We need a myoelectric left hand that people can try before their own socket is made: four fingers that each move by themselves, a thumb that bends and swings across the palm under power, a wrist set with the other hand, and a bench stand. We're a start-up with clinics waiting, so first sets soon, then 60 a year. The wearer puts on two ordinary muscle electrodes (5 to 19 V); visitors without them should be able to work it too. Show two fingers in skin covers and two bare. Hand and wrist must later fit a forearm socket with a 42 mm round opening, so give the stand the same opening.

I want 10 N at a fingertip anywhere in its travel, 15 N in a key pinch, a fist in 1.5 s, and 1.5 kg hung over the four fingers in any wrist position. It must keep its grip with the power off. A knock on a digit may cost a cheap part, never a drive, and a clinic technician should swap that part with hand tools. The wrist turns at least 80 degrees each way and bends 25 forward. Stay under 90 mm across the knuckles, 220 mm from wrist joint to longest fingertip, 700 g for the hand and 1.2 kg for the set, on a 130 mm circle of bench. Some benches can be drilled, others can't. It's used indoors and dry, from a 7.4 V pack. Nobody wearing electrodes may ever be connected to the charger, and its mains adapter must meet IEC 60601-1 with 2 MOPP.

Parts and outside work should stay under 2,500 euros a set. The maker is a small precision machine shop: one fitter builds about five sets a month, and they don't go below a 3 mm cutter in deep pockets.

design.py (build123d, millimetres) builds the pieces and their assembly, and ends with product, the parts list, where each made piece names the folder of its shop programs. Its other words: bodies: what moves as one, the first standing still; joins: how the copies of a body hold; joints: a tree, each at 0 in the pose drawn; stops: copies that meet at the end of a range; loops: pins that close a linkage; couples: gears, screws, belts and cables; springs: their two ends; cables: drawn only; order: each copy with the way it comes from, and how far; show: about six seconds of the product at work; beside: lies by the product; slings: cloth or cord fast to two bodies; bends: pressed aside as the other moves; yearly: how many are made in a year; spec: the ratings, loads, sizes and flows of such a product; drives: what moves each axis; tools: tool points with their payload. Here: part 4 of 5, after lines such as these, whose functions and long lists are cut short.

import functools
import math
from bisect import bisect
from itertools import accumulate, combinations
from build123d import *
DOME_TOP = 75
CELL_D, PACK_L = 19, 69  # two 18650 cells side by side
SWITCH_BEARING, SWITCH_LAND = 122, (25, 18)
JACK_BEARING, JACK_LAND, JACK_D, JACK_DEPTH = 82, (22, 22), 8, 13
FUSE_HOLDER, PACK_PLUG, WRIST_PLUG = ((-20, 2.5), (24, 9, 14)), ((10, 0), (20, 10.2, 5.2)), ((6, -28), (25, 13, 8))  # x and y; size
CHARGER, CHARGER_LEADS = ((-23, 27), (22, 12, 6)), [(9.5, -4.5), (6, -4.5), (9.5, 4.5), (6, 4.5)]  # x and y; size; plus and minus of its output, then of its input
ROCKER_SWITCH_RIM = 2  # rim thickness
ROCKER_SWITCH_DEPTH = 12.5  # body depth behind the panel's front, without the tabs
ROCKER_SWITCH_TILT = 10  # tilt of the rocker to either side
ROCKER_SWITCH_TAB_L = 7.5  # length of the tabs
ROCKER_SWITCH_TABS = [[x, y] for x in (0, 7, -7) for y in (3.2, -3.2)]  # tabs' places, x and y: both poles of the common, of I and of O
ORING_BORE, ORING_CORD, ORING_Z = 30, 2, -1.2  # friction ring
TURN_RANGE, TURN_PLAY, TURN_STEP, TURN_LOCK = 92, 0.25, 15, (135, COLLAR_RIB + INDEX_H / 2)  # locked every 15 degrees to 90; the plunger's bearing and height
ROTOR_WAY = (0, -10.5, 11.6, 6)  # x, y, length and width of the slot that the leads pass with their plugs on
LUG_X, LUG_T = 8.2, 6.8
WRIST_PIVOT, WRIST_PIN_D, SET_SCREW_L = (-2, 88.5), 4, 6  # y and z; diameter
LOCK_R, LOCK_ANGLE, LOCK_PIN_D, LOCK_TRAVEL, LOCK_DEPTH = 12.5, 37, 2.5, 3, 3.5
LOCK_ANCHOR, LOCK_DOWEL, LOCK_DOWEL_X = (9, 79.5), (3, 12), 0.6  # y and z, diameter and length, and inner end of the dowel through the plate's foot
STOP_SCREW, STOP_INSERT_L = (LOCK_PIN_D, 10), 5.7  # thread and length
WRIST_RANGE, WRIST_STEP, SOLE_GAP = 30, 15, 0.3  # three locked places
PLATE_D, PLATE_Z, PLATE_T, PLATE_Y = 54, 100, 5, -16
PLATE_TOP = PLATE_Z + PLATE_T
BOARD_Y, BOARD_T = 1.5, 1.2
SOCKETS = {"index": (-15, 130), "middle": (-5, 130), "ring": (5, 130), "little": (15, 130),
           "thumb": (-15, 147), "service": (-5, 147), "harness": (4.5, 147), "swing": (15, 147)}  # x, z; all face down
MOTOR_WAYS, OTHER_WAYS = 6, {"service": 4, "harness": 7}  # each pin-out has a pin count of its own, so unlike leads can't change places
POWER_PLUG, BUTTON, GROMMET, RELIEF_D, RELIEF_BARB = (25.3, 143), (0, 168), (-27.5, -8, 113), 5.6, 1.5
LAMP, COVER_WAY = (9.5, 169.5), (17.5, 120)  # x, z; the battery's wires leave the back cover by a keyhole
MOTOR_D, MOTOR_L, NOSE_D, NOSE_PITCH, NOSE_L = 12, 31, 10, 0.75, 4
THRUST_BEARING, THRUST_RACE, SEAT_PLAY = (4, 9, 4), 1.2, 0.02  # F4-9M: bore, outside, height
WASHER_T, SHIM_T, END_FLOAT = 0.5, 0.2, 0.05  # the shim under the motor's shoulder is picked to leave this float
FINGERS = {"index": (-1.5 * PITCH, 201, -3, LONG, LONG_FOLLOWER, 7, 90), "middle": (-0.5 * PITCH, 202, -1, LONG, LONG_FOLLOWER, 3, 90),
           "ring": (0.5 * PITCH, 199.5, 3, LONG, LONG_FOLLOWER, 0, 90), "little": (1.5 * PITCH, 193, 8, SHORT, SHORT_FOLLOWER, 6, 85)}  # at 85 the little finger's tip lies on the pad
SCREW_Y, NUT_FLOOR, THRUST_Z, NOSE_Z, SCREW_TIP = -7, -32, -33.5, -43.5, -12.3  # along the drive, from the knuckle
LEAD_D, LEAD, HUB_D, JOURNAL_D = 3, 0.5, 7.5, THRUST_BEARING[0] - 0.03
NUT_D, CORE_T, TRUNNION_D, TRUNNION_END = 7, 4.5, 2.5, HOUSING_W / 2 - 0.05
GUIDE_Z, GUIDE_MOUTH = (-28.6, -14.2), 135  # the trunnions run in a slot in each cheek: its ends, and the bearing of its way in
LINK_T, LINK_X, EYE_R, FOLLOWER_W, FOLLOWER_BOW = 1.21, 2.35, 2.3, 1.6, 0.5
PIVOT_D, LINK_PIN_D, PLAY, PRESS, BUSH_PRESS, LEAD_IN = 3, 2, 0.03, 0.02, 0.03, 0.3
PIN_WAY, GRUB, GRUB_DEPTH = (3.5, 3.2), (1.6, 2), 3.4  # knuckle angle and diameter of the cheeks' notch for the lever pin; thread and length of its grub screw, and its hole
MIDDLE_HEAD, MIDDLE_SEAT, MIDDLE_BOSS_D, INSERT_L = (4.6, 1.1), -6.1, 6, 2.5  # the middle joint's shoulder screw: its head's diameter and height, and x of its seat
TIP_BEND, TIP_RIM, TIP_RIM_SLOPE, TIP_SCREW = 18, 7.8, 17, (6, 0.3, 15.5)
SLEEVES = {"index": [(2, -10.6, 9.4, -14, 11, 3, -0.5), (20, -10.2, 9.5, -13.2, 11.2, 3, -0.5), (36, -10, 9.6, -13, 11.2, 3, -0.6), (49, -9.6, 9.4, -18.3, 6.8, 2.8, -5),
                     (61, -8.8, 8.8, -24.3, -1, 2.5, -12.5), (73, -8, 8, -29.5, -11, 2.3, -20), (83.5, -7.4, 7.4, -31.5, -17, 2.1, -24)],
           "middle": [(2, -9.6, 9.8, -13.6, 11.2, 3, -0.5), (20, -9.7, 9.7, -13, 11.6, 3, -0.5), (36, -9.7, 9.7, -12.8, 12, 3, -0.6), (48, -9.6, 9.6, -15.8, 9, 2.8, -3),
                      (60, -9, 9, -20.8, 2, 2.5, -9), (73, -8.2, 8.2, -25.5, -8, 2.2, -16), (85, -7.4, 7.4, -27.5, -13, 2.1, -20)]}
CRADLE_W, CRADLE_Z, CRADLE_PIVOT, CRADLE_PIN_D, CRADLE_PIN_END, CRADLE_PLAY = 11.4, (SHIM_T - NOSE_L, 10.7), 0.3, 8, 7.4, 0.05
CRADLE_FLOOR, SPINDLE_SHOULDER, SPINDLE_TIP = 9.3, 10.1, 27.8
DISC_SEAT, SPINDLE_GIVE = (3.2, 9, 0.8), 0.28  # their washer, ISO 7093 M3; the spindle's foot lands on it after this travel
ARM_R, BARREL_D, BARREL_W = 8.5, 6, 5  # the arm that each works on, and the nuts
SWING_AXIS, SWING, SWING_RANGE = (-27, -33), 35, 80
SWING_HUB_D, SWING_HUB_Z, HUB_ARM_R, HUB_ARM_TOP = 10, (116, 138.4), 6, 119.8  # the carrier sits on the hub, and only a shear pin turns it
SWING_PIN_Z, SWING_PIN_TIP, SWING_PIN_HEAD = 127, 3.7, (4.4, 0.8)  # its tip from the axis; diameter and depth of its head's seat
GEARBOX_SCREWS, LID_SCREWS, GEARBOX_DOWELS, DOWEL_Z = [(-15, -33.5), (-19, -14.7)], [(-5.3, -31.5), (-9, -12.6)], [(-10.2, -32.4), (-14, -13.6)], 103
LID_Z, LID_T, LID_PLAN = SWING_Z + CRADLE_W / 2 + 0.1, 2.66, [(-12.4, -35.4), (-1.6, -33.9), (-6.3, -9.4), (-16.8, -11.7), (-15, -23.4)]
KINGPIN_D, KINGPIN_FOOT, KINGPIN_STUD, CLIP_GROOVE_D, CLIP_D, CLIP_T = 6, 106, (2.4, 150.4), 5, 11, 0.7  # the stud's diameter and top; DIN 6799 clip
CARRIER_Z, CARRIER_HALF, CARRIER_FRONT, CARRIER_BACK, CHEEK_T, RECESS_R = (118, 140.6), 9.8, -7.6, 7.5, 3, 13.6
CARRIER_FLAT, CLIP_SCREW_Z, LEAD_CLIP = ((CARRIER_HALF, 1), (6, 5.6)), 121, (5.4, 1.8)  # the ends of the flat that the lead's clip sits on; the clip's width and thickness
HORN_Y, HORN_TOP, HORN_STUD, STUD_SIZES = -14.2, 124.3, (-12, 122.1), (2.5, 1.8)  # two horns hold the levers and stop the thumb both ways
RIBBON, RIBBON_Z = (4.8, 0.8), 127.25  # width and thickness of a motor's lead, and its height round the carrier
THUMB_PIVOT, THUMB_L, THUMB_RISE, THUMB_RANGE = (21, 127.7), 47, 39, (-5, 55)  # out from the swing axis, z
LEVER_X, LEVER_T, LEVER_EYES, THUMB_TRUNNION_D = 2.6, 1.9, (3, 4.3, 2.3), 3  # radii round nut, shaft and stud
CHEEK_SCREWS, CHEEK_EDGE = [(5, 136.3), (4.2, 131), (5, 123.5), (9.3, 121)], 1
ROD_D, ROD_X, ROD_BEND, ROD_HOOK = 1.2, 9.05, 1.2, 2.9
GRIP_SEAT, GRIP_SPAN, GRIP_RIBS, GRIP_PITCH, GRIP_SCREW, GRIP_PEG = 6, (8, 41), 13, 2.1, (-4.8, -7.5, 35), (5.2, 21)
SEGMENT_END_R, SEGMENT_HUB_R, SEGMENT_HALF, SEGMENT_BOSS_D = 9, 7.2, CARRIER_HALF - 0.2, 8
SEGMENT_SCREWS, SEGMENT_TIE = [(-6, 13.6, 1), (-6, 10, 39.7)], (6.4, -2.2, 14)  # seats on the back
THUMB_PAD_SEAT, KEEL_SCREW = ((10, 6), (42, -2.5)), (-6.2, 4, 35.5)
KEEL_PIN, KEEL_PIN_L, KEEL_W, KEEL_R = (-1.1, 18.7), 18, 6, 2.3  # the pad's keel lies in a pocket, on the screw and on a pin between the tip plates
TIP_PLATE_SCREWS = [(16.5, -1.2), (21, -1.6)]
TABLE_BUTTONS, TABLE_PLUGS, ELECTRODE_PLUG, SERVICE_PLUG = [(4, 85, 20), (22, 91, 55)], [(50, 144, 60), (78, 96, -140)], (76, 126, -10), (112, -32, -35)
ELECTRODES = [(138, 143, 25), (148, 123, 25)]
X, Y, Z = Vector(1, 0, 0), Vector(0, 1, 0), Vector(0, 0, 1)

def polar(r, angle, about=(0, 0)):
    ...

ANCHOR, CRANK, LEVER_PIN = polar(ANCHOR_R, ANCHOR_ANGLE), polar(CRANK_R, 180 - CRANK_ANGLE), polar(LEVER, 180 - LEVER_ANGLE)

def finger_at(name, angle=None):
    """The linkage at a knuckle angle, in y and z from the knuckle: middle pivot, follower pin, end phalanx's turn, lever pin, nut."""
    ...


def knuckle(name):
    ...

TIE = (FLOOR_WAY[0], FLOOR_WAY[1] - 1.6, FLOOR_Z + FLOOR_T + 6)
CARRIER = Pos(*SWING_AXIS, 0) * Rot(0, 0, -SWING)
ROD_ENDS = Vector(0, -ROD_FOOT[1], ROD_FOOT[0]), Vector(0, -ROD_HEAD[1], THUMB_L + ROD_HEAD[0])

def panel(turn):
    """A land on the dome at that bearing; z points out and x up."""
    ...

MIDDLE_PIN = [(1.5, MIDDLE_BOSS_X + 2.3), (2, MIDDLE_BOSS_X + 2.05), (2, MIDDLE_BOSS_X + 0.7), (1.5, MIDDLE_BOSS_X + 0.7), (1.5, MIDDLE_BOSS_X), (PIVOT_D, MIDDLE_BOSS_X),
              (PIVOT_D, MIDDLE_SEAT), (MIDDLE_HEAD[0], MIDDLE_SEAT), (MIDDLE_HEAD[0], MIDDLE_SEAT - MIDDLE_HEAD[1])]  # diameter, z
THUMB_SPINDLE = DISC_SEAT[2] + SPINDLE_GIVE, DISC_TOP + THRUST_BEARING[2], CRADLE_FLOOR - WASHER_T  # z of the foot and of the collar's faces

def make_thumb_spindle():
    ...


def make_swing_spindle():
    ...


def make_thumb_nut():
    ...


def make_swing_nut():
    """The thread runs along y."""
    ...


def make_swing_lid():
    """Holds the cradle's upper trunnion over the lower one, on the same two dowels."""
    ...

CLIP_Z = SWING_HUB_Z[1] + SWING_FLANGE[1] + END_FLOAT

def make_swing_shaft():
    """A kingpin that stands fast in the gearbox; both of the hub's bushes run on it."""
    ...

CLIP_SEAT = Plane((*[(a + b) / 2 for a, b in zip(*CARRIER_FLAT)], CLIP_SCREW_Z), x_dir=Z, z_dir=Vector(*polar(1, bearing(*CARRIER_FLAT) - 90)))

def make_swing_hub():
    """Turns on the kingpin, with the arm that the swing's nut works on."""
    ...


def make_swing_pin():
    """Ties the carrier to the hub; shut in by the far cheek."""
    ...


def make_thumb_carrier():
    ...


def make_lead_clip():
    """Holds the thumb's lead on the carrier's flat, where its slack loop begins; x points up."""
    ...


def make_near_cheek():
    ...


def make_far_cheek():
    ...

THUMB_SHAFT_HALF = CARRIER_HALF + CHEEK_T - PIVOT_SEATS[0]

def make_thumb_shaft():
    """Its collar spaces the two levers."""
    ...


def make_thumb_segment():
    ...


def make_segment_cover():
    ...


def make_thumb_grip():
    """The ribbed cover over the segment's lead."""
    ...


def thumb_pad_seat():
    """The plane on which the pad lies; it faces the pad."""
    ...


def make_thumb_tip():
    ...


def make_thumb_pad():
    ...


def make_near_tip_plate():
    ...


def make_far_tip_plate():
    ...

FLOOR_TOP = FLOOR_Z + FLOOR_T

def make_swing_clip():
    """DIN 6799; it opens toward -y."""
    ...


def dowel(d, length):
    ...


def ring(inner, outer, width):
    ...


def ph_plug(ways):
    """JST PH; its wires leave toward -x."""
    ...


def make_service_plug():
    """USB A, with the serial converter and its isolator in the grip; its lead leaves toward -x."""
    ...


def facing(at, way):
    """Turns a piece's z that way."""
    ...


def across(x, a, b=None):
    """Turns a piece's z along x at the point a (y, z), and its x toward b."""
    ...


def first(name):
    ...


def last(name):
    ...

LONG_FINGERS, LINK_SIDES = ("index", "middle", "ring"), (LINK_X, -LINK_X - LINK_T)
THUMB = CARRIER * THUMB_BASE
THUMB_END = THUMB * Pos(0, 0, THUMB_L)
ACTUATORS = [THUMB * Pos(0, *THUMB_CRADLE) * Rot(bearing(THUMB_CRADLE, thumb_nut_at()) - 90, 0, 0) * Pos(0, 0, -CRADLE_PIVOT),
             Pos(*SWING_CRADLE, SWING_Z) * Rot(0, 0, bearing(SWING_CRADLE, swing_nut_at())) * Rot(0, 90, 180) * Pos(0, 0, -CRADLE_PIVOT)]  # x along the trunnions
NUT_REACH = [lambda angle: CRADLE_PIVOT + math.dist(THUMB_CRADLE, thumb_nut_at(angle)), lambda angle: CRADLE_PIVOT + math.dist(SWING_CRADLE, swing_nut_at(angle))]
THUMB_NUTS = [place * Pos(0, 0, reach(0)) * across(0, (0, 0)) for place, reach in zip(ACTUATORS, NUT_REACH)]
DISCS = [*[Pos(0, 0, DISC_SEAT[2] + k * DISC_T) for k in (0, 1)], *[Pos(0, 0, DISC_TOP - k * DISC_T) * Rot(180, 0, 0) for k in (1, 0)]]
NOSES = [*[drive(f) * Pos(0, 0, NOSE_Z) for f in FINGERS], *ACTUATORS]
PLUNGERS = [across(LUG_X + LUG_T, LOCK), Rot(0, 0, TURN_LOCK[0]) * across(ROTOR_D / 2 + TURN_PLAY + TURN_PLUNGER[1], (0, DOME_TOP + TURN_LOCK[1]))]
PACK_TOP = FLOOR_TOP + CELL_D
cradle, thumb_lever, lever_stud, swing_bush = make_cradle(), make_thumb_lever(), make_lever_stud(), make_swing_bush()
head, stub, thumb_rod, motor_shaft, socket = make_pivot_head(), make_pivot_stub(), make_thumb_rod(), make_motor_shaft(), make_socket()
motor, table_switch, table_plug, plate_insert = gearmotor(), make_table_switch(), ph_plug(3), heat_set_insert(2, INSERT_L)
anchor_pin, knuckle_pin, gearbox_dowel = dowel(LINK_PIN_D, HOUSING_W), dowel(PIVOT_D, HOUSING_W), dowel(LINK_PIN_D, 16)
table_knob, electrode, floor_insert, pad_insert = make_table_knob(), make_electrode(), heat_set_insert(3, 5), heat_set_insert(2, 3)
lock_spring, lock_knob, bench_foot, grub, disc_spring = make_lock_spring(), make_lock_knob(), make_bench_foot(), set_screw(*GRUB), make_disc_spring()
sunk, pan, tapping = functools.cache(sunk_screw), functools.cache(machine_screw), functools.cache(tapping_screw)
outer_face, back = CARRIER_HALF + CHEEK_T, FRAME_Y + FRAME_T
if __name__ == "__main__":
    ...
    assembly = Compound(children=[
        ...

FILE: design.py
        *[facing((x, y, PLATE_Z), -Z) * sunk(2.5, 10) for x, y in GEARBOX_SCREWS],  # Gearbox screw
        *[Pos(x, y, DOWEL_Z) * gearbox_dowel for x, y in GEARBOX_DOWELS],  # Gearbox dowel
        Pos(0, 0, LID_Z) * make_swing_lid(),  # Swing lid-1
        *[facing((x, y, PLATE_Z), -Z) * sunk(2.5, 20) for x, y in LID_SCREWS],  # Lid screw
        Pos(*SWING_AXIS, 0) * make_swing_shaft(),  # Swing shaft-1
        CARRIER * Pos(0, 0, CLIP_Z) * make_swing_clip(),  # Swing clip-1
        *[CARRIER * facing((0, 0, z), way) * swing_bush for z, way in zip(SWING_HUB_Z, (Z, -Z))],  # Swing bush
        CARRIER * make_swing_hub(),  # Swing hub-1
        CARRIER * facing((0, 0, SWING_PIN_Z), -X) * make_swing_pin(),  # Swing pin-1
        ACTUATORS[0] * motor,  # Thumb motor-1
        ACTUATORS[0] * motor_shaft,  # Thumb motor shaft-1
        *[place * cradle for place in ACTUATORS],  # Cradle
        ACTUATORS[0] * make_thumb_spindle(),  # Thumb spindle-1
        ACTUATORS[0] * ring(*DISC_SEAT),  # Seat washer-1
        *[ACTUATORS[0] * place * disc_spring for place in DISCS],  # Disc spring
        ACTUATORS[0] * Pos(0, 0, THUMB_SPINDLE[2]) * ring(4.1, 7, WASHER_T),  # Spindle washer-1
        ACTUATORS[1] * make_swing_spindle(),  # Swing spindle-1
        THUMB_NUTS[0] * make_thumb_nut(),  # Thumb nut-1
        THUMB_NUTS[1] * make_swing_nut(),  # Swing nut-1
        CARRIER * make_thumb_carrier(),  # Thumb carrier-1
        CARRIER * Location(CLIP_SEAT) * make_lead_clip(),  # Lead clip-1
        CARRIER * Location(CLIP_SEAT.offset(LEAD_CLIP[1])) * pan(1.6, 4),  # Clip screw-1
        *[THUMB * across(x, (0, 0)) * thumb_lever for x in (-LEVER_X - LEVER_T, LEVER_X)],  # Thumb lever
        *[CARRIER * facing((0, *HORN_STUD), X * way) * lever_stud for way in (1, -1)],  # Lever stud
        CARRIER * make_near_cheek(),  # Near cheek-1
        CARRIER * make_far_cheek(),  # Far cheek-1
        *[CARRIER * facing((way * (outer_face - 1.2), -u, z), X * way) * pan(1.6, 6) for way in (1, -1) for u, z in CHEEK_SCREWS],  # Cheek screw
        CARRIER * across(0, (-THUMB_PIVOT[0], THUMB_PIVOT[1])) * make_thumb_shaft(),  # Thumb shaft-1
        *[place * facing((way * THUMB_SHAFT_HALF, 0, 0), X * way) * head for place in (THUMB, THUMB_END) for way in (-1, 1)],  # Pivot head
        *[place * facing((way * (THUMB_SHAFT_HALF + 1.2), 0, 0), X * way) * sunk(2, 6) for place in (THUMB, THUMB_END) for way in (-1, 1)],  # Pivot screw
        THUMB * make_thumb_segment(),  # Thumb segment-1
        THUMB * make_segment_cover(),  # Segment cover-1
        *[THUMB * facing(seat, Y) * tapping(1.6, 4.5) for seat in SEGMENT_SCREWS],  # Segment screw
        THUMB * facing(SEGMENT_TIE, X) * tapping(1.6, 13),  # Cross screw-1
        THUMB * make_thumb_grip(),  # Thumb grip-1
        THUMB * facing(GRIP_SCREW, -Y) * tapping(1.6, 4.5),  # Grip screw-1
        *[THUMB * Location(Plane(ROD_ENDS[0] + X * (way * ROD_X), x_dir=X * way, z_dir=ROD_ENDS[1] - ROD_ENDS[0])) * thumb_rod for way in (-1, 1)],  # Thumb rod
        *[THUMB_END * facing((way * SEGMENT_HALF, 0, 0), X * way) * stub for way in (-1, 1)],  # Pivot stub
        THUMB_END * make_thumb_tip(),  # Thumb tip-1
        THUMB_END * make_thumb_pad(),  # Thumb pad-1
        THUMB_END * facing(KEEL_SCREW, -X) * tapping(1.6, 13),  # Keel screw-1
        THUMB_END * across(-KEEL_PIN_L / 2, KEEL_PIN) * dowel(LINK_PIN_D, KEEL_PIN_L),  # Keel pin-1
        THUMB_END * make_near_tip_plate(),  # Near tip plate-1
        THUMB_END * make_far_tip_plate(),  # Far tip plate-1
        *[THUMB_END * facing((way * (outer_face - 1.2), -up, z), X * way) * tapping(1.6, 6) for way in (-1, 1) for z, up in TIP_PLATE_SCREWS],  # Tip plate screw
        *[Pos(x, y, 0) * Rot(0, 0, turn) * table_switch for x, y, turn in TABLE_BUTTONS],  # Table button
        *[Pos(x, y, 0) * Rot(0, 0, turn) * table_knob for x, y, turn in TABLE_BUTTONS],  # Table button head
        *[Pos(x, y, 0) * Rot(0, 0, turn) * electrode for x, y, turn in ELECTRODES],  # Electrode
        *[Pos(x, y, 0) * Rot(0, 0, turn) * table_plug for x, y, turn in TABLE_PLUGS],  # Table plug
        Pos(*ELECTRODE_PLUG[:2], 0) * Rot(0, 0, ELECTRODE_PLUG[2]) * ph_plug(4),  # Electrode plug-1
        Pos(*SERVICE_PLUG[:2], 0) * Rot(0, 0, SERVICE_PLUG[2]) * make_service_plug(),  # Service plug-1
    ])


# ---------------------------------------------------------------- product
def made(name, material, finish, **more):
    return name, {"folder": name.lower().replace(" ", "_"), "material": material, "finish": finish, **more}


def bought(name, what, finish, **more):
    return name, {"bought": what, "finish": finish, **more}


def thread(male, d, pitch, start, end):
    return {"male": male, "d": d, "pitch": pitch, "from": list(start), "to": list(end)}


def copies(piece, *numbers):
    return [f"{piece}-{n}" for n in numbers]


def point(place, at=(0, 0, 0)):
    return [round(v, 4) for v in (place * Pos(at)).position]


def heading(place, way):
    return [round(v, 6) for v in (place * Pos(way)).position - place.position]


def put(what, way=None, travel=0, **more):
    step = {"put": [what] if isinstance(what, str) else list(what), **more}
    return {**step, "from": list(way), "travel": travel} if way is not None else step


def cable(d, finish, *stretches):
    """Stretches are (body, points); at each point the cable heads along the circle through it and its two neighbours."""
    spots = [(name, Vector(p)) for name, points in stretches for p in points]
    runs = [b - a for (_, a), (_, b) in zip(spots, spots[1:])]
    ways = [(a / a.length ** 2 + b / b.length ** 2).normalized() for a, b in zip([runs[0], *runs], [*runs, runs[-1]])]
    return {"d": d, "finish": finish, "through": [[name, [round(v, 2) for v in p], [round(v, 3) for v in way]] for (name, p), way in zip(spots, ways)]}


BLACK, DARK, GREY, WHITE, SKIN = "#161618 plastic", "#19191b anodised", "#9ea6ad rubber", "#efede2 plastic", "#eab08c rubber"
FINGER_MOTOR = "planetary gear motor 12 mm, 7.4 V 1 A, 25:1, 1200 rpm, 44 mN m, Hall encoder"
THUMB_MOTOR = "planetary gear motor 12 mm, 7.4 V 1 A, 42:1, 715 rpm, 74 mN m, Hall encoder"
THRUST = "thrust ball bearing F4-9M, 4 x 9 x 4, C0 640 N"
TEST_KEY = "test key, 12 mm, momentary, wired, 12 V 50 mA"
ROCKER = "rectangular rocker switch 21 x 15, cut-out 19.2 x 13, 2-pole changeover, break before make, 10 A"
NOSE = [thread(True, NOSE_D, NOSE_PITCH, (0, 0, 0), (0, 0, -NOSE_L))]
PIECES = dict([
    made("Dome", "PETG", BLACK), made("Floor plate", "mild steel S235", "black paint"), made("Collar", "PA12", WHITE), made("Wrist rotor", "PA12", WHITE),
    made("Rotor keeper", "aluminium 5052-H32", "aluminium"), made("Wire guard", "PA12", "#8d939c plastic"),
    made("Wrist tongue", "aluminium 6061-T6", "aluminium"), made("Wrist plate", "aluminium 6061-T6", DARK),
    made("Frame", "aluminium 6061-T6", "aluminium"), made("Knuckle comb", "aluminium 6061-T6", "aluminium"), made("Drive housing", "aluminium 7075-T6", DARK),
    *[made(n, "alloy steel 42CrMo4", "blackened steel", threads=[thread(True, LEAD_D, LEAD, (0, 0, tip), (0, 0, end))])
      for n, tip, end in (("Lead screw", SCREW_TIP, NUT_FLOOR), *[(n, SPINDLE_TIP, SPINDLE_SHOULDER + 2 * LEAD) for n in ("Thumb spindle", "Swing spindle")])],
    *[made(n, "phosphor bronze", "#5e523c bronze", threads=[thread(False, LEAD_D, LEAD, (0, -d / 2, 0), (0, d / 2, 0))]) for n, d in (("Nut", NUT_D), ("Thumb nut", BARREL_D), ("Swing nut", BARREL_D))],
    made("Middle pin", "alloy steel 42CrMo4", "blackened steel", threads=[thread(True, 2, 0.4, (0, 0, MIDDLE_PIN[0][1]), (0, 0, MIDDLE_PIN[2][1]))]),
    *[made(n, "brass C360", "brass") for n in ("Lever pin", "Lever stud", "Swing pin")], *[made(n, "alloy steel 42CrMo4", "blackened steel") for n in ("Lock pin", "Turn lock pin")],
    made("Lock plate", "steel C45", "zinc steel"), made("Bench foot", "free-cutting steel 11SMnPb30", "blackened steel"), made("Index ring", "aluminium 7075-T6", "aluminium"),
    *[made(n, "steel C45", "blackened steel") for n in ("Drive link", "Swing shaft", "Thumb shaft", "Thumb lever", "Swing lid")],
    *[made(n, "stainless spring steel 301", "stainless steel") for n in ("Follower", "Short follower", "Thumb rod", "Lock spring")],
    *[made(n, "phosphor bronze", "bronze") for n in ("Finger bush", "Swing bush", "Cradle cup")],
    *[made(n, "PA12", BLACK) for n in ("Outer plate", "Inner plate", "Short outer plate", "Short inner plate", "Motor bridge", "Motor clamp", "Palm shell", "Back cover",
                                       "Lead clip", "Thumb segment", "Segment cover", "Thumb grip", "Thumb tip")],
    *[made(n, "silicone", GREY) for n in ("Fingertip", "Palm pad", "Thumb pad")], *[made(n, "silicone", SKIN) for n in ("Index sleeve", "Middle sleeve")],
    made("Board", "FR4", "green"), *[made(n, "aluminium 6061-T6", DARK) for n in ("Swing gearbox", "Thumb carrier")],
    *[made(n, "aluminium 7075-T6", DARK) for n in ("First phalanx", "Short phalanx", "End phalanx", "Near cheek", "Far cheek", "Near tip plate", "Far tip plate", "Cradle", "Swing hub")],
    made("Lock knob", "aluminium 6061-T6", "#7d838f anodised"),
    *[made(n, "stainless steel 303", "stainless steel") for n in ("Follower pin", "Wrist pin", "Lock body", "Turn lock body")],
    *[made(n, "free-cutting steel 11SMnPb30", "blackened steel") for n in ("Pivot head", "Pivot stub")],
    bought("Finger motor", FINGER_MOTOR, "blackened steel", material="steel", grams=16, threads=NOSE), bought("Finger motor shaft", FINGER_MOTOR, "steel", material="steel", grams=0.6),
    bought("Thumb motor", THUMB_MOTOR, "blackened steel", material="steel", grams=16, threads=NOSE), bought("Thumb motor shaft", THUMB_MOTOR, "steel", material="steel", grams=0.6),
    bought("Thrust inner ring", THRUST, "steel", material="steel", grams=0.8), bought("Thrust outer ring", THRUST, "steel", material="steel", grams=0.45),
    bought("Thrust washer", "sintered bronze thrust washer 3.2 x 7 x 0.5", "bronze", material="bronze", grams=0.12),
    bought("Spindle washer", "bronze thrust washer 4.1 x 7 x 0.5", "bronze", material="bronze", grams=0.11),
    bought("Seat washer", "large washer ISO7093 M3, 9 x 0.8, hardened steel, 300 HV", "zinc steel", material="steel", grams=0.35),
    bought("Disc spring", "disc spring DIN 2093 A, 8 x 4.2 x 0.4, 210 N", "blackened steel", material="spring steel 51CrV4", grams=0.11, flexible=True),
    bought("Motor shim", "steel shim ring 10 x 12, from a set of 0.05 to 0.4", "steel", material="steel", grams=0.05),
    bought("Cable tie", "nylon cable tie, 3.6 wide, drawn round the harness and cut off", "white plastic", material="pa66", grams=0.3),
    bought("Friction ring", f"ORING {ORING_BORE}x{ORING_CORD}", "black rubber"), bought("Swing clip", f"DIN6799 {CLIP_GROOVE_D}", "blackened steel"), bought("Keel pin", f"ISO2338 2x{KEEL_PIN_L}", "steel"),
    bought("Floor insert", "INSERT M3x5", "brass"), bought("Pad insert", "INSERT M2x3", "brass"), bought("Plate insert", f"INSERT M2x{INSERT_L}", "brass"),
    bought("Stop insert", f"INSERT M{STOP_SCREW[0]}x{STOP_INSERT_L}", "brass"), bought("Brass shell screw", "ISO7045 M2x20", "brass"),
    *[bought(n, f"hardened dowel pin {d} m6 x {length}, steel, ISO 8734", "steel", material="steel", grams=round(0.0061 * d * d * length, 2)) for n, d, length in (
        ("Anchor pin", 2, 10), ("Knuckle pin", 3, 10), ("Lock dowel", *LOCK_DOWEL), ("Gearbox dowel", 2, 16))],
    *[bought(n, size, "stainless steel") for n, size in {"Floor screw": "ISO7045 M3x8", "Wrist screw": "ISO10642 M3x10", "Upper comb screw": "ISO7045 M2x14", "Lower comb screw": "ISO7045 M2x16",
                                                         "Housing screw": "ISO10642 M2x6", "Gearbox screw": "ISO10642 M2.5x10", "Lid screw": "ISO10642 M2.5x20", "Board screw": "ISO7045 M2x5",
                                                         "Set screw": f"ISO4026 M3x{SET_SCREW_L}", "Stop pin": f"ISO4762 M{STOP_SCREW[0]}x{STOP_SCREW[1]}"}.items()],

    *[bought(n, size, "zinc steel") for n, size in {"Collar screw": "TAPPING 2.2x9.5", "Keeper screw": "TAPPING 2.2x9.5", "Shell screw": "ISO7045 M2x22", "Short shell screw": "TAPPING 2.2x6.5",
                                                    "Heel screw": "TAPPING 2.2x6.5", "Pad screw": "ISO7045 M2x4", "Cover screw": "ISO7045 M2x6", "Bridge back screw": "TAPPING 1.6x8",
                                                    "Socket nut": "ISO4035 M8x1"}.items()],
    *[bought(n, size, "blackened steel") for n, size in {"Tip screw": "ISO7045 M1.6x8", "Cheek screw": "ISO7045 M1.6x6", "Clip screw": "ISO7045 M1.6x4", "Pivot screw": "ISO10642 M2x6",
                                                         "Grub screw": f"ISO4026 M{GRUB[0]}x{GRUB[1]}"}.items()],
    *[bought(n, f"TAPPING 1.6x{length}", "blackened steel") for length, names in ((13, ("Side screw", "Cross screw", "Keel screw")), (6, ("Tip plate screw", "Bridge screw", "Guard screw")),
                                                                                   (4.5, ("Grip screw", "Segment screw"))) for n in names],
    bought("Battery", "lithium-ion battery pack 2S 18650, 7.4 V 2600 mAh, with protection board and thermistor", "blue plastic", material="steel", grams=98),
    bought("Pack fuse", "in-line fuse holder with a mini blade fuse, 32 V 7.5 A", "black plastic", material="pa66", grams=3.5),
    bought("Pack plug", "connector XT30, a keyed pair in the lead, 15 A", "#d9925f plastic", material="pa6", grams=2),
    bought("Wrist plug", "connector Micro-Fit 3.0, 8 ways, a keyed and latched pair in the lead, 8.5 A", "black plastic", material="pa66", grams=3.5),
    bought("Power switch", ROCKER, "black plastic", material="pa66", grams=3), bought("Power rocker", ROCKER, "black plastic", material="pa66", grams=1),
    bought("Charge socket", "JACK 5.5x2.1", "black plastic"),
    bought("Charge module", "potted 2S charge controller, 8.4 V 1 A CC/CV, input 9 to 24 V, fused and proof against reversal and overvoltage", "black plastic", material="pa66", grams=3),
    *[bought(n, f"connector JST SH 1.0, {ways} ways, side entry, with its keyed plug, 1 A", "white plastic", material="pa6", grams=grams) for n, ways, grams in (
        ("Socket", MOTOR_WAYS, 0.2), ("Service socket", OTHER_WAYS["service"], 0.15), ("Harness socket", OTHER_WAYS["harness"], 0.23))],
    bought("Power plug", "connector XT30, board socket with its keyed plug, 15 A", "#d9925f plastic", material="pa6", grams=1.5),
    bought("Stop button", "sealed stop key for the board, 6 mm, with a tall stem, 12 V 50 mA", "black plastic", material="pa6", grams=0.3),
    bought("Strain relief", "barbed strain relief, moulded on the service lead", "black rubber", material="rubber", grams=0.25),
    bought("Floor bush", "nylon snap bush for an 8 mm hole in a 3 mm plate", "black plastic", material="pa6", grams=0.12, flexible=True),
    bought("Cable bush", "oval nylon snap bush for a 13 x 7.5 slot in a 5 mm plate", "black plastic", material="pa6", grams=0.2, flexible=True),
    bought("Table button", TEST_KEY, "#8d939c plastic", material="pa6", grams=0.85), bought("Table button head", TEST_KEY, "black plastic", material="pom", grams=0.12),
    bought("Electrode", "myoelectrode 27 x 18 x 9.5, 5 to 19 V, 90 to 450 Hz, with its lead", "#d8d4cc plastic", material="abs", grams=4.4),
    bought("Table plug", "plug JST PH 2.0, 3 ways", "white plastic", material="pa6", grams=0.2), bought("Electrode plug", "plug JST PH 2.0, 4 ways", "white plastic", material="pa6", grams=0.25),
    bought("Service plug", "USB A plug with a medically isolated serial converter (IEC 60601-1, 2 MOPP), moulded on a 4 mm lead", "black plastic", material="pvc", grams=7),
])

bodies, joints, loops, couples, joins, drives, modules = {"stand": ["Dome-1"]}, [], [], [], [], [], []
bodies["wrist"] = [*[f"{n}-1" for n in ("Wrist rotor", "Index ring", "Lock plate", "Lock dowel", "Friction ring", "Rotor keeper", "Wire guard", "Guard screw", "Stop insert", "Stop pin",
                                        "Lock body", "Lock spring")], *copies("Keeper screw", 1, 2, 3)]
bodies["palm"] = [
    *[f"{n}-1" for n in ("Wrist tongue", "Wrist pin", "Set screw", "Wrist plate", "Cradle cup", "Cable bush", "Frame", "Knuckle comb", "Motor bridge", "Motor clamp", "Bridge screw", "Palm shell", "Heel screw", "Palm pad",
                         "Back cover", "Board", "Service socket", "Harness socket", "Power plug", "Stop button", "Strain relief", "Swing gearbox", "Swing lid", "Swing shaft", "Swing clip")],
    *[c for n, count in {"Wrist screw": 4, "Upper comb screw": 5, "Lower comb screw": 5, "Drive housing": 4, "Housing screw": 8, "Finger motor": 4, "Motor shim": 4, "Thrust outer ring": 4, "Knuckle pin": 4,
                         "Anchor pin": 4, "Shell screw": 1, "Brass shell screw": 1, "Short shell screw": 2, "Bridge back screw": 2, "Pad insert": 2, "Pad screw": 2, "Cover screw": 4, "Board screw": 4, "Socket": 6,
                         "Gearbox screw": 2, "Gearbox dowel": 2, "Lid screw": 2}.items() for c in copies(n, *range(1, count + 1))]]

bodies["rocker"] = ["Power rocker-1"]
joints.append({"name": "power", "type": "hinge", "on": "stand", "moves": "rocker", "at": point(panel(SWITCH_BEARING), (0, 0, ROCKER_SWITCH_RIM / 2)), "axis": heading(panel(SWITCH_BEARING), Y),
               "range": [0, 2 * ROCKER_SWITCH_TILT]})

# Each plunger's spring gives 1.7 N at rest and 2.9 N pulled out. Both pins bear with 2 mm or more in metal, and the digits' shear pins go before the locks yield.
# Flex: 39 N on a finger gives 520 N on the pin, 95 MPa in the tongue and 15 MPa round the lock plate's dowel in the nylon.
# Turn: 56 N across the thumb gives 6.4 N m and 340 N on the pin, 69 MPa in the index ring, and in the nylon 21 MPa on its keys and 24 MPa at the edge of the plunger's seat.
LOCKS = [("wrist lock", "wrist", "Lock body-1", "Lock pin-1"), ("turn lock", "stand", "Turn lock body-1", "Turn lock pin-1")]
joints.append({"name": "wrist turn", "type": "hinge", "on": "stand", "moves": "wrist", "at": [0, 0, DOME_TOP], "axis": [0, 0, 1], "range": [-TURN_RANGE, TURN_RANGE],
               "after": {"turn lock": LOCK_TRAVEL}, "holds_by": ["Turn lock pin-1", "Index ring-1"]})
for n, ((name, on, _, pin), place) in enumerate(zip(LOCKS, PLUNGERS), 1):
    bodies[name] = [pin, f"Lock knob-{n}"]
    joints.append({"name": name, "type": "slide", "on": on, "moves": name, "at": point(place, (0, 0, -LUG_T)), "axis": heading(place, Z), "range": [0, LOCK_TRAVEL]})
joints.append({"name": "wrist flex", "type": "hinge", "on": "wrist", "moves": "palm", "at": [0, *WRIST_PIVOT], "axis": [1, 0, 0], "range": [0, WRIST_RANGE],
               "after": {"wrist lock": LOCK_TRAVEL}, "holds_by": ["Lock pin-1", "Wrist tongue-1"]})

# A finger: 44 mN m at the 1 A limit gives 150 N on the M3 x 0.5 screw, at 27%. The lever's arm is 6.4 with the finger open and 9 at most,
# which gives 0.95 to 1.3 N m, and 7.5 to 18 N at the tip; the least is rated. The motor gives 45% of that continuously. 1200 rpm gives 70 degrees a second.
# The thrust bearing takes the screw's pull in closing, and the bronze washer its push in opening. The nut's trunnions lead the links' side pull, 9% of it at most, into the housing.
# The hollow lever pin shears at 540 to 615 N, 34 to 39 N on an open finger's pad, under the bearing's 640 N. With the comb off and its grub screw slack, it is pushed out through the cheeks' notch.
# The sleeves are of Shore 10 A silicone, and take about 0.05 N m of their fingers' torque at full bend.
# Motor noses, the set screw, and the screws that bear on silicone or sit in a pivot go in with medium thread locker; lead screws, bearings and pivots with PTFE grease.
for n, (f, (*_, drawn, travel)) in enumerate(FINGERS.items(), 1):
    K, pair, short = knuckle(f), (2 * n - 1, 2 * n), f == "little"
    middle, crank, _, lever, nut_at = finger_at(f)
    axis, left, up, down = heading(K, X), heading(K, -X), heading(K, Z), heading(K, -Z)
    core, outer, inner = ("Short phalanx-1", "Short outer plate-1", "Short inner plate-1") if short else (f"First phalanx-{n}", f"Outer plate-{n}", f"Inner plate-{n}")
    struts, links = copies("Short follower", 1, 2) if short else copies("Follower", *pair), copies("Drive link", *pair)
    bodies[f + " first"] = [core, outer, inner, *copies("Side screw", *pair), f"Finger bush-{n}", f"Middle pin-{n}", f"Plate insert-{n}", f"Lever pin-{n}", f"Grub screw-{n}",
                            *([f"{f.title()} sleeve-1"] if f in SLEEVES else [])]
    bodies[f + " end"] = [f"End phalanx-{n}", f"Finger bush-{n + 4}", f"Fingertip-{n}", f"Tip screw-{n}"]
    bodies[f + " follower"] = [*struts, f"Follower pin-{n}"]
    link_names = f + " outer link", f + " inner link"
    bodies.update({name: [link] for name, link in zip(link_names, links)})
    bodies[f + " nut"] = [f"Nut-{n}"]
    bodies[f + " screw"] = [f"Lead screw-{n}", f"Finger motor shaft-{n}", f"Thrust inner ring-{n}", f"Thrust washer-{n}"]
    hinge = lambda name, on, moves, at, x=0, **more: {"name": name, "type": "hinge", "on": on, "moves": moves, "at": point(K, (x, *at)), "axis": axis, **more}
    joints += [
        hinge(f, "palm", f + " first", (0, 0), range=[-drawn, travel - drawn]),
        hinge(f + " middle joint", f + " first", f + " end", middle),
        hinge(f + " follower", "palm", f + " follower", ANCHOR),
        *[hinge(name, f + " first", name, lever, x + LINK_T / 2) for name, x in zip(link_names, LINK_SIDES)],
        {"name": f + " nut", "type": "slide", "on": "palm", "moves": f + " nut", "at": point(K, (0, *nut_at)), "axis": up, "range": [round(finger_at(f, a)[4][1] - nut_at[1], 2) for a in (travel, 0)]},
        {**hinge(f + " screw", "palm", f + " screw", (SCREW_Y, THRUST_Z)), "axis": up}]
    loops += [{"between": [f + " follower", f + " end"], "at": point(K, (0, *crank)), "axis": axis},
              *[{"between": [name, f + " nut"], "at": point(K, (x + LINK_T / 2, *nut_at)), "axis": axis} for name, x in zip(link_names, LINK_SIDES)]]
    couples.append({"follows": f + " screw", "drive": f + " nut", "ratio": -360 / LEAD, "between": [f"Lead screw-{n}", f"Nut-{n}"]})
    drives.append({"joint": f, "by": [f"Finger motor-{n}", f"Finger motor shaft-{n}"], "rated": 0.43, "peak": 0.95, "speed": 70, "brake": True})
    joins += [[a, b, "press"] for a, b in (
        (f"Finger bush-{n}", core), (f"Finger bush-{n + 4}", f"End phalanx-{n}"), (f"Knuckle pin-{n}", f"Drive housing-{n}"), (f"Anchor pin-{n}", f"Drive housing-{n}"), (f"Plate insert-{n}", outer),
        *[(f"Follower pin-{n}", s) for s in struts])]
    way_in = [heading(K, Z * (GUIDE_Z[1] - nut_at[1])), heading(K, (0, *polar(16, GUIDE_MOUTH)))]
    modules += [
        {"group": f + " end", "steps": [put(f"End phalanx-{n}"), put(f"Finger bush-{n + 4}", axis, 10), put(f"Follower pin-{n}", axis, 10), put(struts[0], axis, 6)]},
        {"group": f + " plate", "steps": [put(outer), put(f"Plate insert-{n}", left, 5)]},
        {"group": f + " finger", "steps": [
            put(core), put(f"Finger bush-{n}", axis, 10), put(f"@{f} end", axis, 14),
            put(struts[1], left, 8), put(inner, left, 16), put(f"@{f} plate", axis, 8), put(copies("Side screw", *pair), axis, 15), put(f"Middle pin-{n}", left, 16)]},
        {"group": f + " links", "steps": [put(f"Nut-{n}"), put(links[0], axis, 5), put(links[1], left, 5)]},
        {"group": f + " spindle", "steps": [put(f"Lead screw-{n}"), put([f"Thrust inner ring-{n}", f"Thrust outer ring-{n}"], up, 28)]},
        {"group": f, "steps": [
            put(f"Drive housing-{n}"), put(f"@{f} links", path=way_in), put(f"@{f} finger", up, 25), put([f"Knuckle pin-{n}", f"Anchor pin-{n}"], axis, 12),
            put(f"Lever pin-{n}", axis, 10), put(f"Grub screw-{n}", heading(first(f), -Y), 6), put(f"@{f} spindle", down, 38),
            put([f"Thrust washer-{n}", f"Motor shim-{n}"], down, 6), put([f"Finger motor-{n}", f"Finger motor shaft-{n}"], down, 12)]}]

# The thumb: 74 mN m at the 1 A limit gives 250 N on its M3 x 0.5 screw, at 27%. On the 8.5 arm that bends the thumb with 1.7 to 2 N m, 17 to 20 N at the pad,
# and opens it, on a bronze washer, with 0.85 N m. 715 rpm gives 40 degrees a second.
# The swing has the fingers' 25:1 motor: 149 N swing the thumb with 0.8 N m at least, and 1200 rpm gives 67 degrees a second. In a fist the controller swings the thumb while it bends.
# Both motors give 45% of that continuously.
# Overload in bending: at 420 N the disc springs let the spindle's foot land, which takes the rest past the ball bearing; the two hollow lever studs shear at 6.6 to 7.5 N m, 63 to 70 N on the pad.
# Overload in swing: the solid swing pin shears at 3.35 to 4.1 N m, 46 to 56 N across the pad, with 600 N on the bearing at most. Studs and pin lie under the cheeks.
T_AXIS, T_LEFT = heading(CARRIER, X), heading(CARRIER, -X)
bodies["thumb carrier"] = [*[f"{n}-1" for n in ("Thumb carrier", "Swing hub", "Swing pin", "Near cheek", "Far cheek", "Thumb shaft", "Lead clip", "Clip screw")], *copies("Cheek screw", *range(1, 9)),
                           *[c for n in ("Swing bush", "Thumb lever", "Lever stud", "Pivot head", "Pivot screw") for c in copies(n, 1, 2)]]
bodies["thumb first"] = [*[f"{n}-1" for n in ("Thumb segment", "Segment cover", "Cross screw", "Thumb grip", "Grip screw")], *copies("Segment screw", 1, 2), *copies("Pivot stub", 1, 2),
                         *copies("Pivot head", 3, 4), *copies("Pivot screw", 3, 4)]
bodies["thumb end"] = [*[f"{n}-1" for n in ("Thumb tip", "Thumb pad", "Keel screw", "Keel pin", "Near tip plate", "Far tip plate")], *copies("Tip plate screw", 1, 2, 3, 4)]
THUMB_AXES = [("thumb", THUMB_RANGE, "thumb first", "Thumb nut-1"), ("thumb swing", (SWING - SWING_RANGE, SWING), "palm", "Swing nut-1")]  # with the body that bears the actuator
joints += [
    {"name": "thumb swing", "type": "hinge", "on": "palm", "moves": "thumb carrier", "at": [*SWING_AXIS, CARRIER_Z[0] + 3], "axis": [0, 0, 1], "range": list(THUMB_AXES[1][1])},
    {"name": "thumb", "type": "hinge", "on": "thumb carrier", "moves": "thumb first", "at": point(THUMB), "axis": T_LEFT, "range": list(THUMB_RANGE)},
    {"name": "thumb end joint", "type": "hinge", "on": "thumb first", "moves": "thumb end", "at": point(THUMB_END), "axis": T_LEFT}]
for n, (name, way) in enumerate((("near rod", -1), ("far rod", 1)), 1):
    bodies[name] = [f"Thumb rod-{n}"]
    joints.append({"name": name, "type": "hinge", "on": "thumb carrier", "moves": name, "at": point(THUMB, ROD_ENDS[0] + X * (way * (CARRIER_HALF + 1))), "axis": T_LEFT})
    loops.append({"between": [name, "thumb end"], "at": point(THUMB, ROD_ENDS[1] + X * (way * (CARRIER_HALF + 1))), "axis": T_LEFT})
RINGS = {k: [f"Thrust inner ring-{k}", f"Thrust outer ring-{k}"] for k in (5, 6, 7)}
SPRUNG_SEAT = [*copies("Disc spring", 4, 3, 2, 1), "Seat washer-1"]
ON_SPINDLES = [("Thumb spindle-1", [["Spindle washer-1"]], [RINGS[5], *[[c] for c in SPRUNG_SEAT]]), ("Swing spindle-1", [RINGS[7]], [RINGS[6]])]  # before and behind the collar
for n, ((name, ends, on, barrel), (screw, fore, rear), place, reach, nut_place) in enumerate(zip(THUMB_AXES, ON_SPINDLES, ACTUATORS, NUT_REACH, THUMB_NUTS), 1):
    ahead, behind, stack = heading(place, Z), heading(place, -Z), sum(fore + rear, [])
    case, shaft = (("Thumb motor-1", "Thumb motor shaft-1"), ("Finger motor-5", "Finger motor shaft-5"))[n - 1]  # the swing has the fingers' faster motor
    bodies[name + " actuator"] = [f"Cradle-{n}", case, f"Motor shim-{n + 4}", *[c for c in stack if "inner" not in c]]
    bodies[name + " screw"] = [screw, shaft, *[c for c in stack if "inner" in c]]
    bodies[name + " nut"] = [barrel]
    joints += [
        {"name": name + " actuator", "type": "hinge", "on": on, "moves": name + " actuator", "at": point(place, (0, 0, CRADLE_PIVOT)), "axis": heading(place, X)},
        {"name": name + " nut", "type": "slide", "on": name + " actuator", "moves": name + " nut", "at": point(nut_place), "axis": ahead, "range": sorted(round(reach(a) - reach(0), 2) for a in ends)},
        {"name": name + " screw", "type": "hinge", "on": name + " actuator", "moves": name + " screw", "at": point(place, (0, 0, THRUST_BEARING[2])), "axis": ahead}]
    loops.append({"between": [name + " nut", "thumb carrier"], "at": point(nut_place), "axis": heading(place, X)})
    couples.append({"follows": name + " screw", "drive": name + " nut", "ratio": -360 / LEAD, "between": [screw, barrel]})
    drives.append({"joint": name, "by": [case, shaft], "rated": (0.75, 0.36)[n - 1], "peak": (1.7, 0.8)[n - 1], "speed": (40, 67)[n - 1], "brake": True})
    modules += [
        {"group": name + " spindle", "steps": [put(screw), *[put(parts, ahead, 25) for parts in fore], *[put(parts, behind, 8) for parts in rear]]},
        {"group": name + " drive", "steps": [put(f"Cradle-{n}"), put(f"@{name} spindle", behind, 34), put(f"Motor shim-{n + 4}", behind, 3),
                                             put([case, shaft], behind, 12), put(barrel, ahead, 18)]}]
SOLDERED = [*copies("Socket", *range(1, 7)), "Service socket-1", "Harness socket-1", "Power plug-1", "Stop button-1"]
joins += [
    ["Lock body-1", "Wrist rotor-1", "press"], ["Turn lock body-1", "Collar-1", "press"], ["Pivot stub-1", "Thumb segment-1", "press"], ["Pivot stub-2", "Segment cover-1", "press"],  # knurled
    ["Lock body-1", "Lock plate-1", "press"], ["Lock dowel-1", "Wrist rotor-1", "press"], *[[f"Lock knob-{n}", pin, "press"] for n, (*_, pin) in enumerate(LOCKS, 1)],
    *[[c, "Swing gearbox-1", "press"] for c in ("Swing shaft-1", *copies("Gearbox dowel", 1, 2))], *[[c, "Swing hub-1", "press"] for c in copies("Swing bush", 1, 2)],
    ["Swing clip-1", "Swing shaft-1", "snap"], ["Cable bush-1", "Wrist plate-1", "snap"], ["Strain relief-1", "Palm shell-1", "snap"], ["Floor bush-1", "Floor plate-1", "snap"], ["Power switch-1", "Dome-1", "snap"],
    ["Palm pad-1", "Palm shell-1", "snap"], ["Cradle cup-1", "Wrist plate-1", "press"], *[[c, "Floor plate-1", "press"] for c in copies("Bench foot", 1, 2)],
    ["Index ring-1", "Wrist rotor-1", "glue"],  # epoxy takes up the play at its keys
    *[[c, "Floor plate-1", "glue"] for c in ("Battery-1", "Wrist plug-1", "Charge module-1")], *[[c, "Battery-1", "glue"] for c in ("Pack fuse-1", "Pack plug-1")],  # on hook-and-loop tape
    *[[c, "Dome-1", "press"] for c in copies("Floor insert", 1, 2, 3)], *[[c, "Palm shell-1", "press"] for c in copies("Pad insert", 1, 2)],
    ["Stop insert-1", "Wrist rotor-1", "press"],  # all inserts are melted in
    *[[c, "Board-1", "solder"] for c in SOLDERED]]  # only the sockets are soldered; their plugs are drawn as one with them

ON_TABLE = [*copies("Table button", 1, 2), *copies("Table button head", 1, 2), *copies("Electrode", 1, 2), *copies("Table plug", 1, 2), "Electrode plug-1", "Service plug-1"]
FRONT, BACK, UP, DOWN = (0, -1, 0), (0, 1, 0), (0, 0, 1), (0, 0, -1)
order = [
    *modules,
    {"group": "near half", "steps": [put("Thumb segment-1"), put("Pivot stub-1", T_AXIS, 6)]},
    {"group": "far half", "steps": [put("Segment cover-1"), put("Pivot stub-2", T_LEFT, 6)]},
    {"group": "hub", "steps": [put("Swing hub-1"), put("Swing bush-1", DOWN, 12), put("Swing bush-2", UP, 12)]},
    {"group": "carrier", "steps": [put("Thumb carrier-1"), put("@hub", DOWN, 24), put("Swing pin-1", T_LEFT, 9)]},
    {"group": "tip", "steps": [put("Thumb tip-1"), put("Thumb pad-1", heading(THUMB_END, thumb_pad_seat().z_dir), 12), put(["Keel pin-1", "Keel screw-1"], T_AXIS, 22)]},
    {"group": "thumb", "steps": [
        put("@near half"), put("Thumb lever-1", T_LEFT, 12), put("Thumb shaft-1", T_LEFT, 24), put("@thumb drive", T_LEFT, 24), put("Thumb lever-2", T_LEFT, 12), put("@far half", T_LEFT, 24),
        put("Cross screw-1", T_LEFT, 17), put(copies("Segment screw", 1, 2), heading(THUMB, Y), 8), put("Thumb grip-1", heading(THUMB, -Y), 8), put("Grip screw-1", heading(THUMB, -Y), 7),
        put("@carrier", heading(CARRIER, Y), 20), put("Lever stud-1", T_AXIS, 10), put("Lever stud-2", T_LEFT, 10),
        put("Lead clip-1", heading(CARRIER, CLIP_SEAT.z_dir), 5), put("Clip screw-1", heading(CARRIER, CLIP_SEAT.z_dir), 6),
        put("Thumb rod-1", T_AXIS, 6), put("Near cheek-1", T_AXIS, 6), put(copies("Cheek screw", 1, 2, 3, 4), T_AXIS, 8),
        put("Thumb rod-2", T_LEFT, 6), put("Far cheek-1", T_LEFT, 6), put(copies("Cheek screw", 5, 6, 7, 8), T_LEFT, 8),
        put("Near tip plate-1", T_AXIS, 6), put("@tip", T_LEFT, 24), put(copies("Tip plate screw", 1, 2), T_AXIS, 8), put("Far tip plate-1", T_LEFT, 6), put(copies("Tip plate screw", 3, 4), T_LEFT, 8),
        put(copies("Pivot head", 1, 3), T_AXIS, 6), put(copies("Pivot screw", 1, 3), T_AXIS, 10), put(copies("Pivot head", 2, 4), T_LEFT, 6), put(copies("Pivot screw", 2, 4), T_LEFT, 10)]},
    {"group": "board", "steps": [put("Board-1"), put(SOLDERED, BACK, 5)]},
    {"group": "gearbox", "steps": [put("Swing gearbox-1"), put(["Swing shaft-1", *copies("Gearbox dowel", 1, 2)], UP, 18)]},
    {"group": "foot", "steps": [
        put("Wrist plate-1"), put("Cradle cup-1", UP, 5), put("Wrist tongue-1", DOWN, 10), put(copies("Wrist screw", 1, 2), UP, 12), put("Cable bush-1", UP, 8),
        put("@gearbox", UP, 6), put(copies("Gearbox screw", 1, 2), DOWN, 12),
        put("@thumb swing drive", UP, 18), put("Swing lid-1", UP, 6), put(copies("Lid screw", 1, 2), DOWN, 22), put("@thumb", UP, 40), put("Swing clip-1", heading(CARRIER, Y), 14)]},
    {"group": "shell", "steps": [put("Palm shell-1"), put(copies("Pad insert", 1, 2), FRONT, 5), put("Strain relief-1", (-1, 0, 0), 10), put("Palm pad-1", FRONT, 22), put(copies("Pad screw", 1, 2), FRONT, 7)]},
    {"group": "hand", "steps": [
        put("Frame-1"), *[step for n, f in enumerate(FINGERS, 1) for step in (put("@" + f, FRONT, 20), put(copies("Housing screw", 2 * n - 1, 2 * n), BACK, 8))],
        put("Motor bridge-1", FRONT, 20), put(copies("Bridge back screw", 1, 2), BACK, 10), put("Motor clamp-1", FRONT, 5), put("Bridge screw-1", FRONT, 8),
        put("@board", BACK, 8), put(copies("Board screw", 1, 2, 3, 4), BACK, 7),
        put("@shell", FRONT, 45), put(["Shell screw-1", "Brass shell screw-1", *copies("Short shell screw", 1, 2), "Heel screw-1"], FRONT, 30),
        put("@foot", DOWN, 50), put(copies("Wrist screw", 3, 4), DOWN, 12), put("Back cover-1", BACK, 16), put(copies("Cover screw", 1, 2, 3, 4), BACK, 12),
        put("Knuckle comb-1", FRONT, 25), put([*copies("Upper comb screw", 1, 2, 3, 4, 5), *copies("Lower comb screw", 1, 2, 3, 4, 5)], FRONT, 22),
        *[step for n, f in enumerate(FINGERS, 1) for step in (put(f"Fingertip-{n}", heading(last(f) * Rot(TIP_BEND, 0, 0), Z), 40), put(f"Tip screw-{n}", heading(last(f), X), 10))],
        *[put(f"{f.title()} sleeve-1", heading(first(f), Z), 75) for f in SLEEVES]]},
    *[{"group": name, "steps": [put(case), put(f"Lock spring-{n}", heading(place, -Z), 13), put(pin, heading(place, -Z), 16), put(f"Lock knob-{n}", heading(place, Z), 5)]}
      for n, ((name, _, case, pin), place) in enumerate(zip(LOCKS, PLUNGERS), 1)],
    {"group": "rotor", "steps": [
        put("Wrist rotor-1"), put("Stop insert-1", (-1, 0, 0), 8), put("Lock plate-1", UP, 25), put("Lock dowel-1", (1, 0, 0), 18), put("Index ring-1", DOWN, 12),
        put("Friction ring-1", DOWN, 8), put("Wire guard-1", UP, 8), put("Guard screw-1", (1, 0, 0), 7)]},
    {"group": "wrist", "steps": [put("Collar-1"), put("@rotor", UP, 18), put("Rotor keeper-1", DOWN, 5), put(copies("Keeper screw", 1, 2, 3), DOWN, 12), put("@turn lock", heading(PLUNGERS[1], Z), 16)]},
    {"group": "floor", "steps": [
        put("Floor plate-1"), put(copies("Bench foot", 1, 2), UP, 12), put(["Battery-1", "Wrist plug-1", "Charge module-1"], UP, 5), put(["Pack fuse-1", "Pack plug-1"], UP, 5),
        put("Floor bush-1", UP, 8), put("Cable tie-1", in_place="tied")]},
    put("Dome-1"), put(copies("Floor insert", 1, 2, 3), DOWN, 14), put(["Power switch-1", "Power rocker-1"], heading(panel(SWITCH_BEARING), Z), 24),
    put("Charge socket-1", heading(panel(JACK_BEARING), Z), 16), put("Socket nut-1", heading(panel(JACK_BEARING), -Z), 14), put("@wrist", UP, 12), put(copies("Collar screw", 1, 2, 3), DOWN, 82),
    put("@hand", UP, 20), put("Wrist pin-1", (-1, 0, 0), 32), put("Set screw-1", BACK, 16), put("Stop pin-1", (-1, 0, 0), 12), put("@wrist lock", (1, 0, 0), 12),
    put("@floor", DOWN, 45), put(copies("Floor screw", 1, 2, 3), DOWN, 14), put(ON_TABLE, UP, 15)]

# Rails. Battery: 7.4 V, 6.1 A at most, behind its own protection board, through the 7.5 A fuse on the pack, the pack's plug, the switch on the dome at I, the wrist plug and the XT30 plug
# to the board's 7 A fuse and three dual H-bridges, all in 20 AWG silicone wire.
# Charging: 8.4 V, 1 A, from the charge module, which the socket feeds from a 12 V medical adapter (IEC 60601-1, 2 MOPP). The switch throws both poles of the pack,
# to the hand at I and to the module at O: no conductor ever joins the socket to the board or the electrodes, and the hand can't run while it charges.
# Logic: 3.3 V, 0.1 A, from the board's regulator, for the controller and the six Hall encoders.
# Motors, each limited to 1 A: index and middle on bridge U2, ring and little on U3, thumb and swing on U4. Each has a six-core flat lead to the socket of its name:
# two cores for the motor, four for its encoder. There are no brakes: the lead screws hold by themselves. At switching on, each axis homes on its open stop at a third of its current.
# The stop button on the back pulls the bridges' sleep line low, which cuts all six drives; the controller keeps them off until a second press, which opens the hand.
# The controller reads the battery: at 6.6 V it flashes the lamp in the back cover, and at 6.2 V it will only open.
# The harness has six cores: supply, ground, two electrodes and two test keys; the seventh way of its plug is empty.
# The service lead has four: 3.3 V, ground and the controller's serial port, which it brings out through the isolator in its USB plug.
# The wrist's loom goes up through rotor, wrist plate and frame with its plugs on, before the back cover. Hand and wrist unit come off the stand at the wrist plug.
LEAD_Y, OVER_Y, FLAT, WIRE = BOARD_Y + BOARD_T + 1.5, BOARD_Y + BOARD_T + 4.3, RIBBON[1], 1.8


def to_socket(name):
    """Up the frame's back into that socket; leads for the upper row pass over the lower one."""
    x, z = SOCKETS[name]
    return [(x, LEAD_Y, z - 5.2), (x, LEAD_Y, z - 4.2)] if z < 140 else [(x, OVER_Y, 127), (x, OVER_Y, 132), (x, LEAD_Y, z - 5.2), (x, LEAD_Y, z - 4.2)]


def from_wrist_plug(y, x):
    """From the wrist plug, with slack for the turn, up to the palm, beside the other wires in the two slots."""
    return (("stand", [*out_of(WRIST_PLUG, -1, y, LOOM_Z), (-19, y, LOOM_Z + 5), (-22, y + 3, 31), (x - 17, y + 6.5, 45)]), ("wrist", [(x, ROTOR_WAY[1], up) for up in (65, 76, 83)]),
            ("palm", [(x, ROTOR_WAY[1], up) for up in (PLATE_Z - 1, PLATE_TOP)]))


def out_of(unit, end, y, z):
    """Straight out of one end of a fuse holder or a pair of plugs."""
    (x, _), (length, *_) = unit
    return [(x + end * (length / 2 + out), y, z) for out in (0, 2)]


def along(place, *points):
    return [point(place, p) for p in points]


def table(place, x=0, y=0, z=2.2):
    return point(Pos(*place[:2]) * Rot(0, 0, place[2]), (x, y, z))


def round_pack(y, z):
    """Out of the pack's end, and back over its top at that height."""
    return [(x, y, up) for x, up in (polar(7, angle, (-PACK_L / 2, z - 7)) for angle in (270, 265, 225, 180, 135, 90))]


def round_swing(r, angle):
    return *polar(r, angle, SWING_AXIS), RIBBON_Z


FINGER_LEADS = {"index": [(-23, -8, 120.5), (-19, -1.5, 119)], "middle": [(-8.8, -8.5, 122.5), (-7.3, -1.5, 120.5)], "ring": [(5.8, -9, 121), (6.3, -1.5, 120.5)],
                "little": [(18.5, -10.9, 116.7), (18, -7.6, 116.1), (15.5, -1.5, 120.3)]}
THUMB_LEAD = [(-1.3, 53.9), (-4.9, 54.2), (-7.5, 50.8), (-6.9, 45), (-5.2, 34), (-5, 28), (-5, 12), (-5, 8), (-6, 1)]  # y and z in the segment
CARRIER_LEAD = [(0, -14.8, 125), (0, -14, 120.9), (0, -10.8, 119.6), (0, -8.3, 122.4), (0.9, -8.3, 126),  # a loop between the levers, for the bend
                *[(x, y, RIBBON_Z) for x, y in ((3.6, -9), (6.4, -9.7), (8.5, -8.9), (9.35, -7), (9.3, -4), (9.3, -1), (9.3, 1.2), (9.05, 2.5), (8.3, 3.5), (7.2, 4.8), (6.1, 6.1), (2.7, 7.7))]]
cables = [cable(FLAT, "grey plastic", ("palm", [*along(nose, (0, 0, -MOTOR_L), (0, 0, -MOTOR_L - 0.3)), *way, *to_socket(f)])) for (f, way), nose in zip(FINGER_LEADS.items(), NOSES)]
cables += [
    cable(FLAT, "black plastic", ("thumb actuator", along(ACTUATORS[0], (0, 0, -MOTOR_L), (0, 0, -MOTOR_L - 0.3))), ("thumb first", along(THUMB, *[(0, *p) for p in THUMB_LEAD])),
          ("thumb carrier", along(CARRIER, *CARRIER_LEAD)),
          ("palm", [*[round_swing(*p) for p in ((8.1, 55), (8.9, 65), (10.6, 68), (12.4, 63.5), (13.1, 54), (13.1, 42), (13.1, 30))],  # a rolling loop behind the carrier, for the swing
                    (-14.2, -27.8, RIBBON_Z), (-11.5, -28, RIBBON_Z), (-9.3, -25, 126.8), (-10.5, -18, 124), (-13.5, -7, 120.5), (-14, -1.5, 118.5), (-14.5, 5.5, 121), *to_socket("thumb")])),
    cable(FLAT, "grey plastic", ("thumb swing actuator", along(ACTUATORS[1], (0, 0, -MOTOR_L), (0, 0, -MOTOR_L - 0.3), (0, 0.9, -MOTOR_L - 2.4), (0, 3.2, -MOTOR_L - 3.4))),
          ("palm", [(22.5, -7.5, 113), (20.8, -1.5, 118), (19.3, 3, 123), *to_socket("swing")])),
    cable(1.2, "black plastic", ("palm", [(GROMMET[0] + RELIEF_BARB, *GROMMET[1:]), (GROMMET[0] + 3, *GROMMET[1:]), (-17, -7, 113.5), (-10, -1.5, 116), (-7, 5.5, 120.5), *to_socket("service")])),
    cable(4, "black rubber", ("palm", [(GROMMET[0] - 7, *GROMMET[1:]), (GROMMET[0] - 7.3, *GROMMET[1:]), (-47, -6.5, 106.5), (-50, -6, 94)]),
          ("stand", [(-28, -19.5, 77.5), (-17, -25, 77), (-3, -30.5, 76.5), (13.5, -35, 68), (35.5, -25.5, 56), (50, -7, 37.5), (59.5, 19, 15), (71, 45, 3), (89, 62, 2), (110, 81, 2), (110, 103, 2), (93, 129, 2), (71, 138, 2),
                     (53, 114, 2), (40, 83, 2), (42, 52, 2), (57, 22, 2), (79, -7, 2), table(SERVICE_PLUG, -10, 0, 4), table(SERVICE_PLUG, 0, 0, 4)]))]
PLUG_Z, LOOM_Z = PACK_TOP + PACK_PLUG[1][2] / 2, FLOOR_TOP + WRIST_PLUG[1][2] / 2
LOOM_Y = [WRIST_PLUG[0][1] + way for way in (3.5, 0, -3.5)]  # of supply, ground and harness
PACK_PLUS, PACK_MINUS, HAND_PLUS, HAND_MINUS, CHARGE_PLUS, CHARGE_MINUS = (
    along(panel(SWITCH_BEARING), *[(*tab, -ROCKER_SWITCH_DEPTH - ROCKER_SWITCH_TAB_L - out) for out in (0, 2)]) for tab in ROCKER_SWITCH_TABS)
JACK_PIN, JACK_SLEEVE = (along(panel(JACK_BEARING), (0, y, -JACK_DEPTH), (0, y, -JACK_DEPTH - 2)) for y in (-1.6, 1.6))
POSTS = [along(Pos(*CHARGER[0], FLOOR_TOP + CHARGER[1][2]), (*at, 2.5), (*at, 1)) for at in CHARGER_LEADS]
cables += [cable(WIRE, colour + " rubber", ("stand", way)) for colour, way in (
    ("red", [*round_pack(2.5, 35), *out_of(FUSE_HOLDER, -1, 2.5, 35)[::-1]]),
    ("red", [*out_of(FUSE_HOLDER, 1, 2.5, PLUG_Z), *out_of(PACK_PLUG, -1, 2.5, PLUG_Z)[::-1]]),
    ("red", [*out_of(PACK_PLUG, 1, 2.5, PLUG_Z), (29, 6, 31), (29, 14.5, 32), (20, 18.5, 33), (6, 17, 33), (-4.5, 18, 33.7), *PACK_PLUS[::-1]]),
    ("red", [*HAND_PLUS, (-3.5, 13, 40), (9, 1, 41), (22, -13, 34), (28.5, -21.5, 23), (26.5, -24, 15.5), *out_of(WRIST_PLUG, 1, LOOM_Y[0], LOOM_Z)[::-1]]),
    ("black", [*round_pack(-4, PLUG_Z), (-30, -4, PLUG_Z), (-12, -4, PLUG_Z), *out_of(PACK_PLUG, -1, -2.5, PLUG_Z)[::-1]]),
    ("black", [*out_of(PACK_PLUG, 1, -2.5, PLUG_Z), (29, 0.5, 33), (29, 9, 36), (20, 13, 36), (4, 11.5, 33), (-9, 13, 33.2), *PACK_MINUS[::-1]]),
    ("black", [*HAND_MINUS, (-7.5, 10.5, 42), (9, -2, 44.5), (25, -13, 37), (32, -22, 26), (29.5, -27, 16.5), *out_of(WRIST_PLUG, 1, LOOM_Y[1], LOOM_Z)[::-1]]))]
cables += [cable(1.2, colour + " rubber", ("stand", [*way, *post])) for (colour, way), post in zip((
    ("red", [*CHARGE_PLUS, (-10.7, 21.9, 24.2), (-11.1, 21.6, 23)]), ("black", [*CHARGE_MINUS, (-15.7, 20, 26.2), (-15.2, 20.1, 23.4)]),
    ("red", [*JACK_PIN, (-1, 27, 34), (-8.5, 27.3, 27), (-12.4, 30.4, 21.5)]), ("black", [*JACK_SLEEVE, (2, 24.8, 33.5), (-7, 24.5, 26), (-14.8, 29, 22.5)])), POSTS)]
for colour, y, x, dz in (("red", LOOM_Y[0], 3.9, 2.5), ("black", LOOM_Y[1], 1.7, -2.5)):
    (px, pz), (wx, wz), out, aside = POWER_PLUG, COVER_WAY, 23 if dz > 0 else 20.5, 0.4 * dz
    cables.append(cable(WIRE, colour + " rubber", *from_wrist_plug(y, x),
                        ("palm", [(x + 1.5, -9.3, 111.5), (10.5 + 1.3 * aside, -4, 116), (15.6 + aside, 2.5, 118.3), (wx + aside, 9, wz), (20.5 + aside, out - 3, 122.5), (px + 0.5, out + 1, 132),
                                  (px, out - 1.3, pz + dz - 2), (px, 15.3, pz + dz), (px, 14.7, pz + dz)])))
SPLICE, FAN, SLEEVE_END = (25, 77, 2.5), (38, 106, 2.5), (*TIE[:2], TIE[2] + 5)  # the ends of the black sleeve on the table, and of the yellow one in the dome
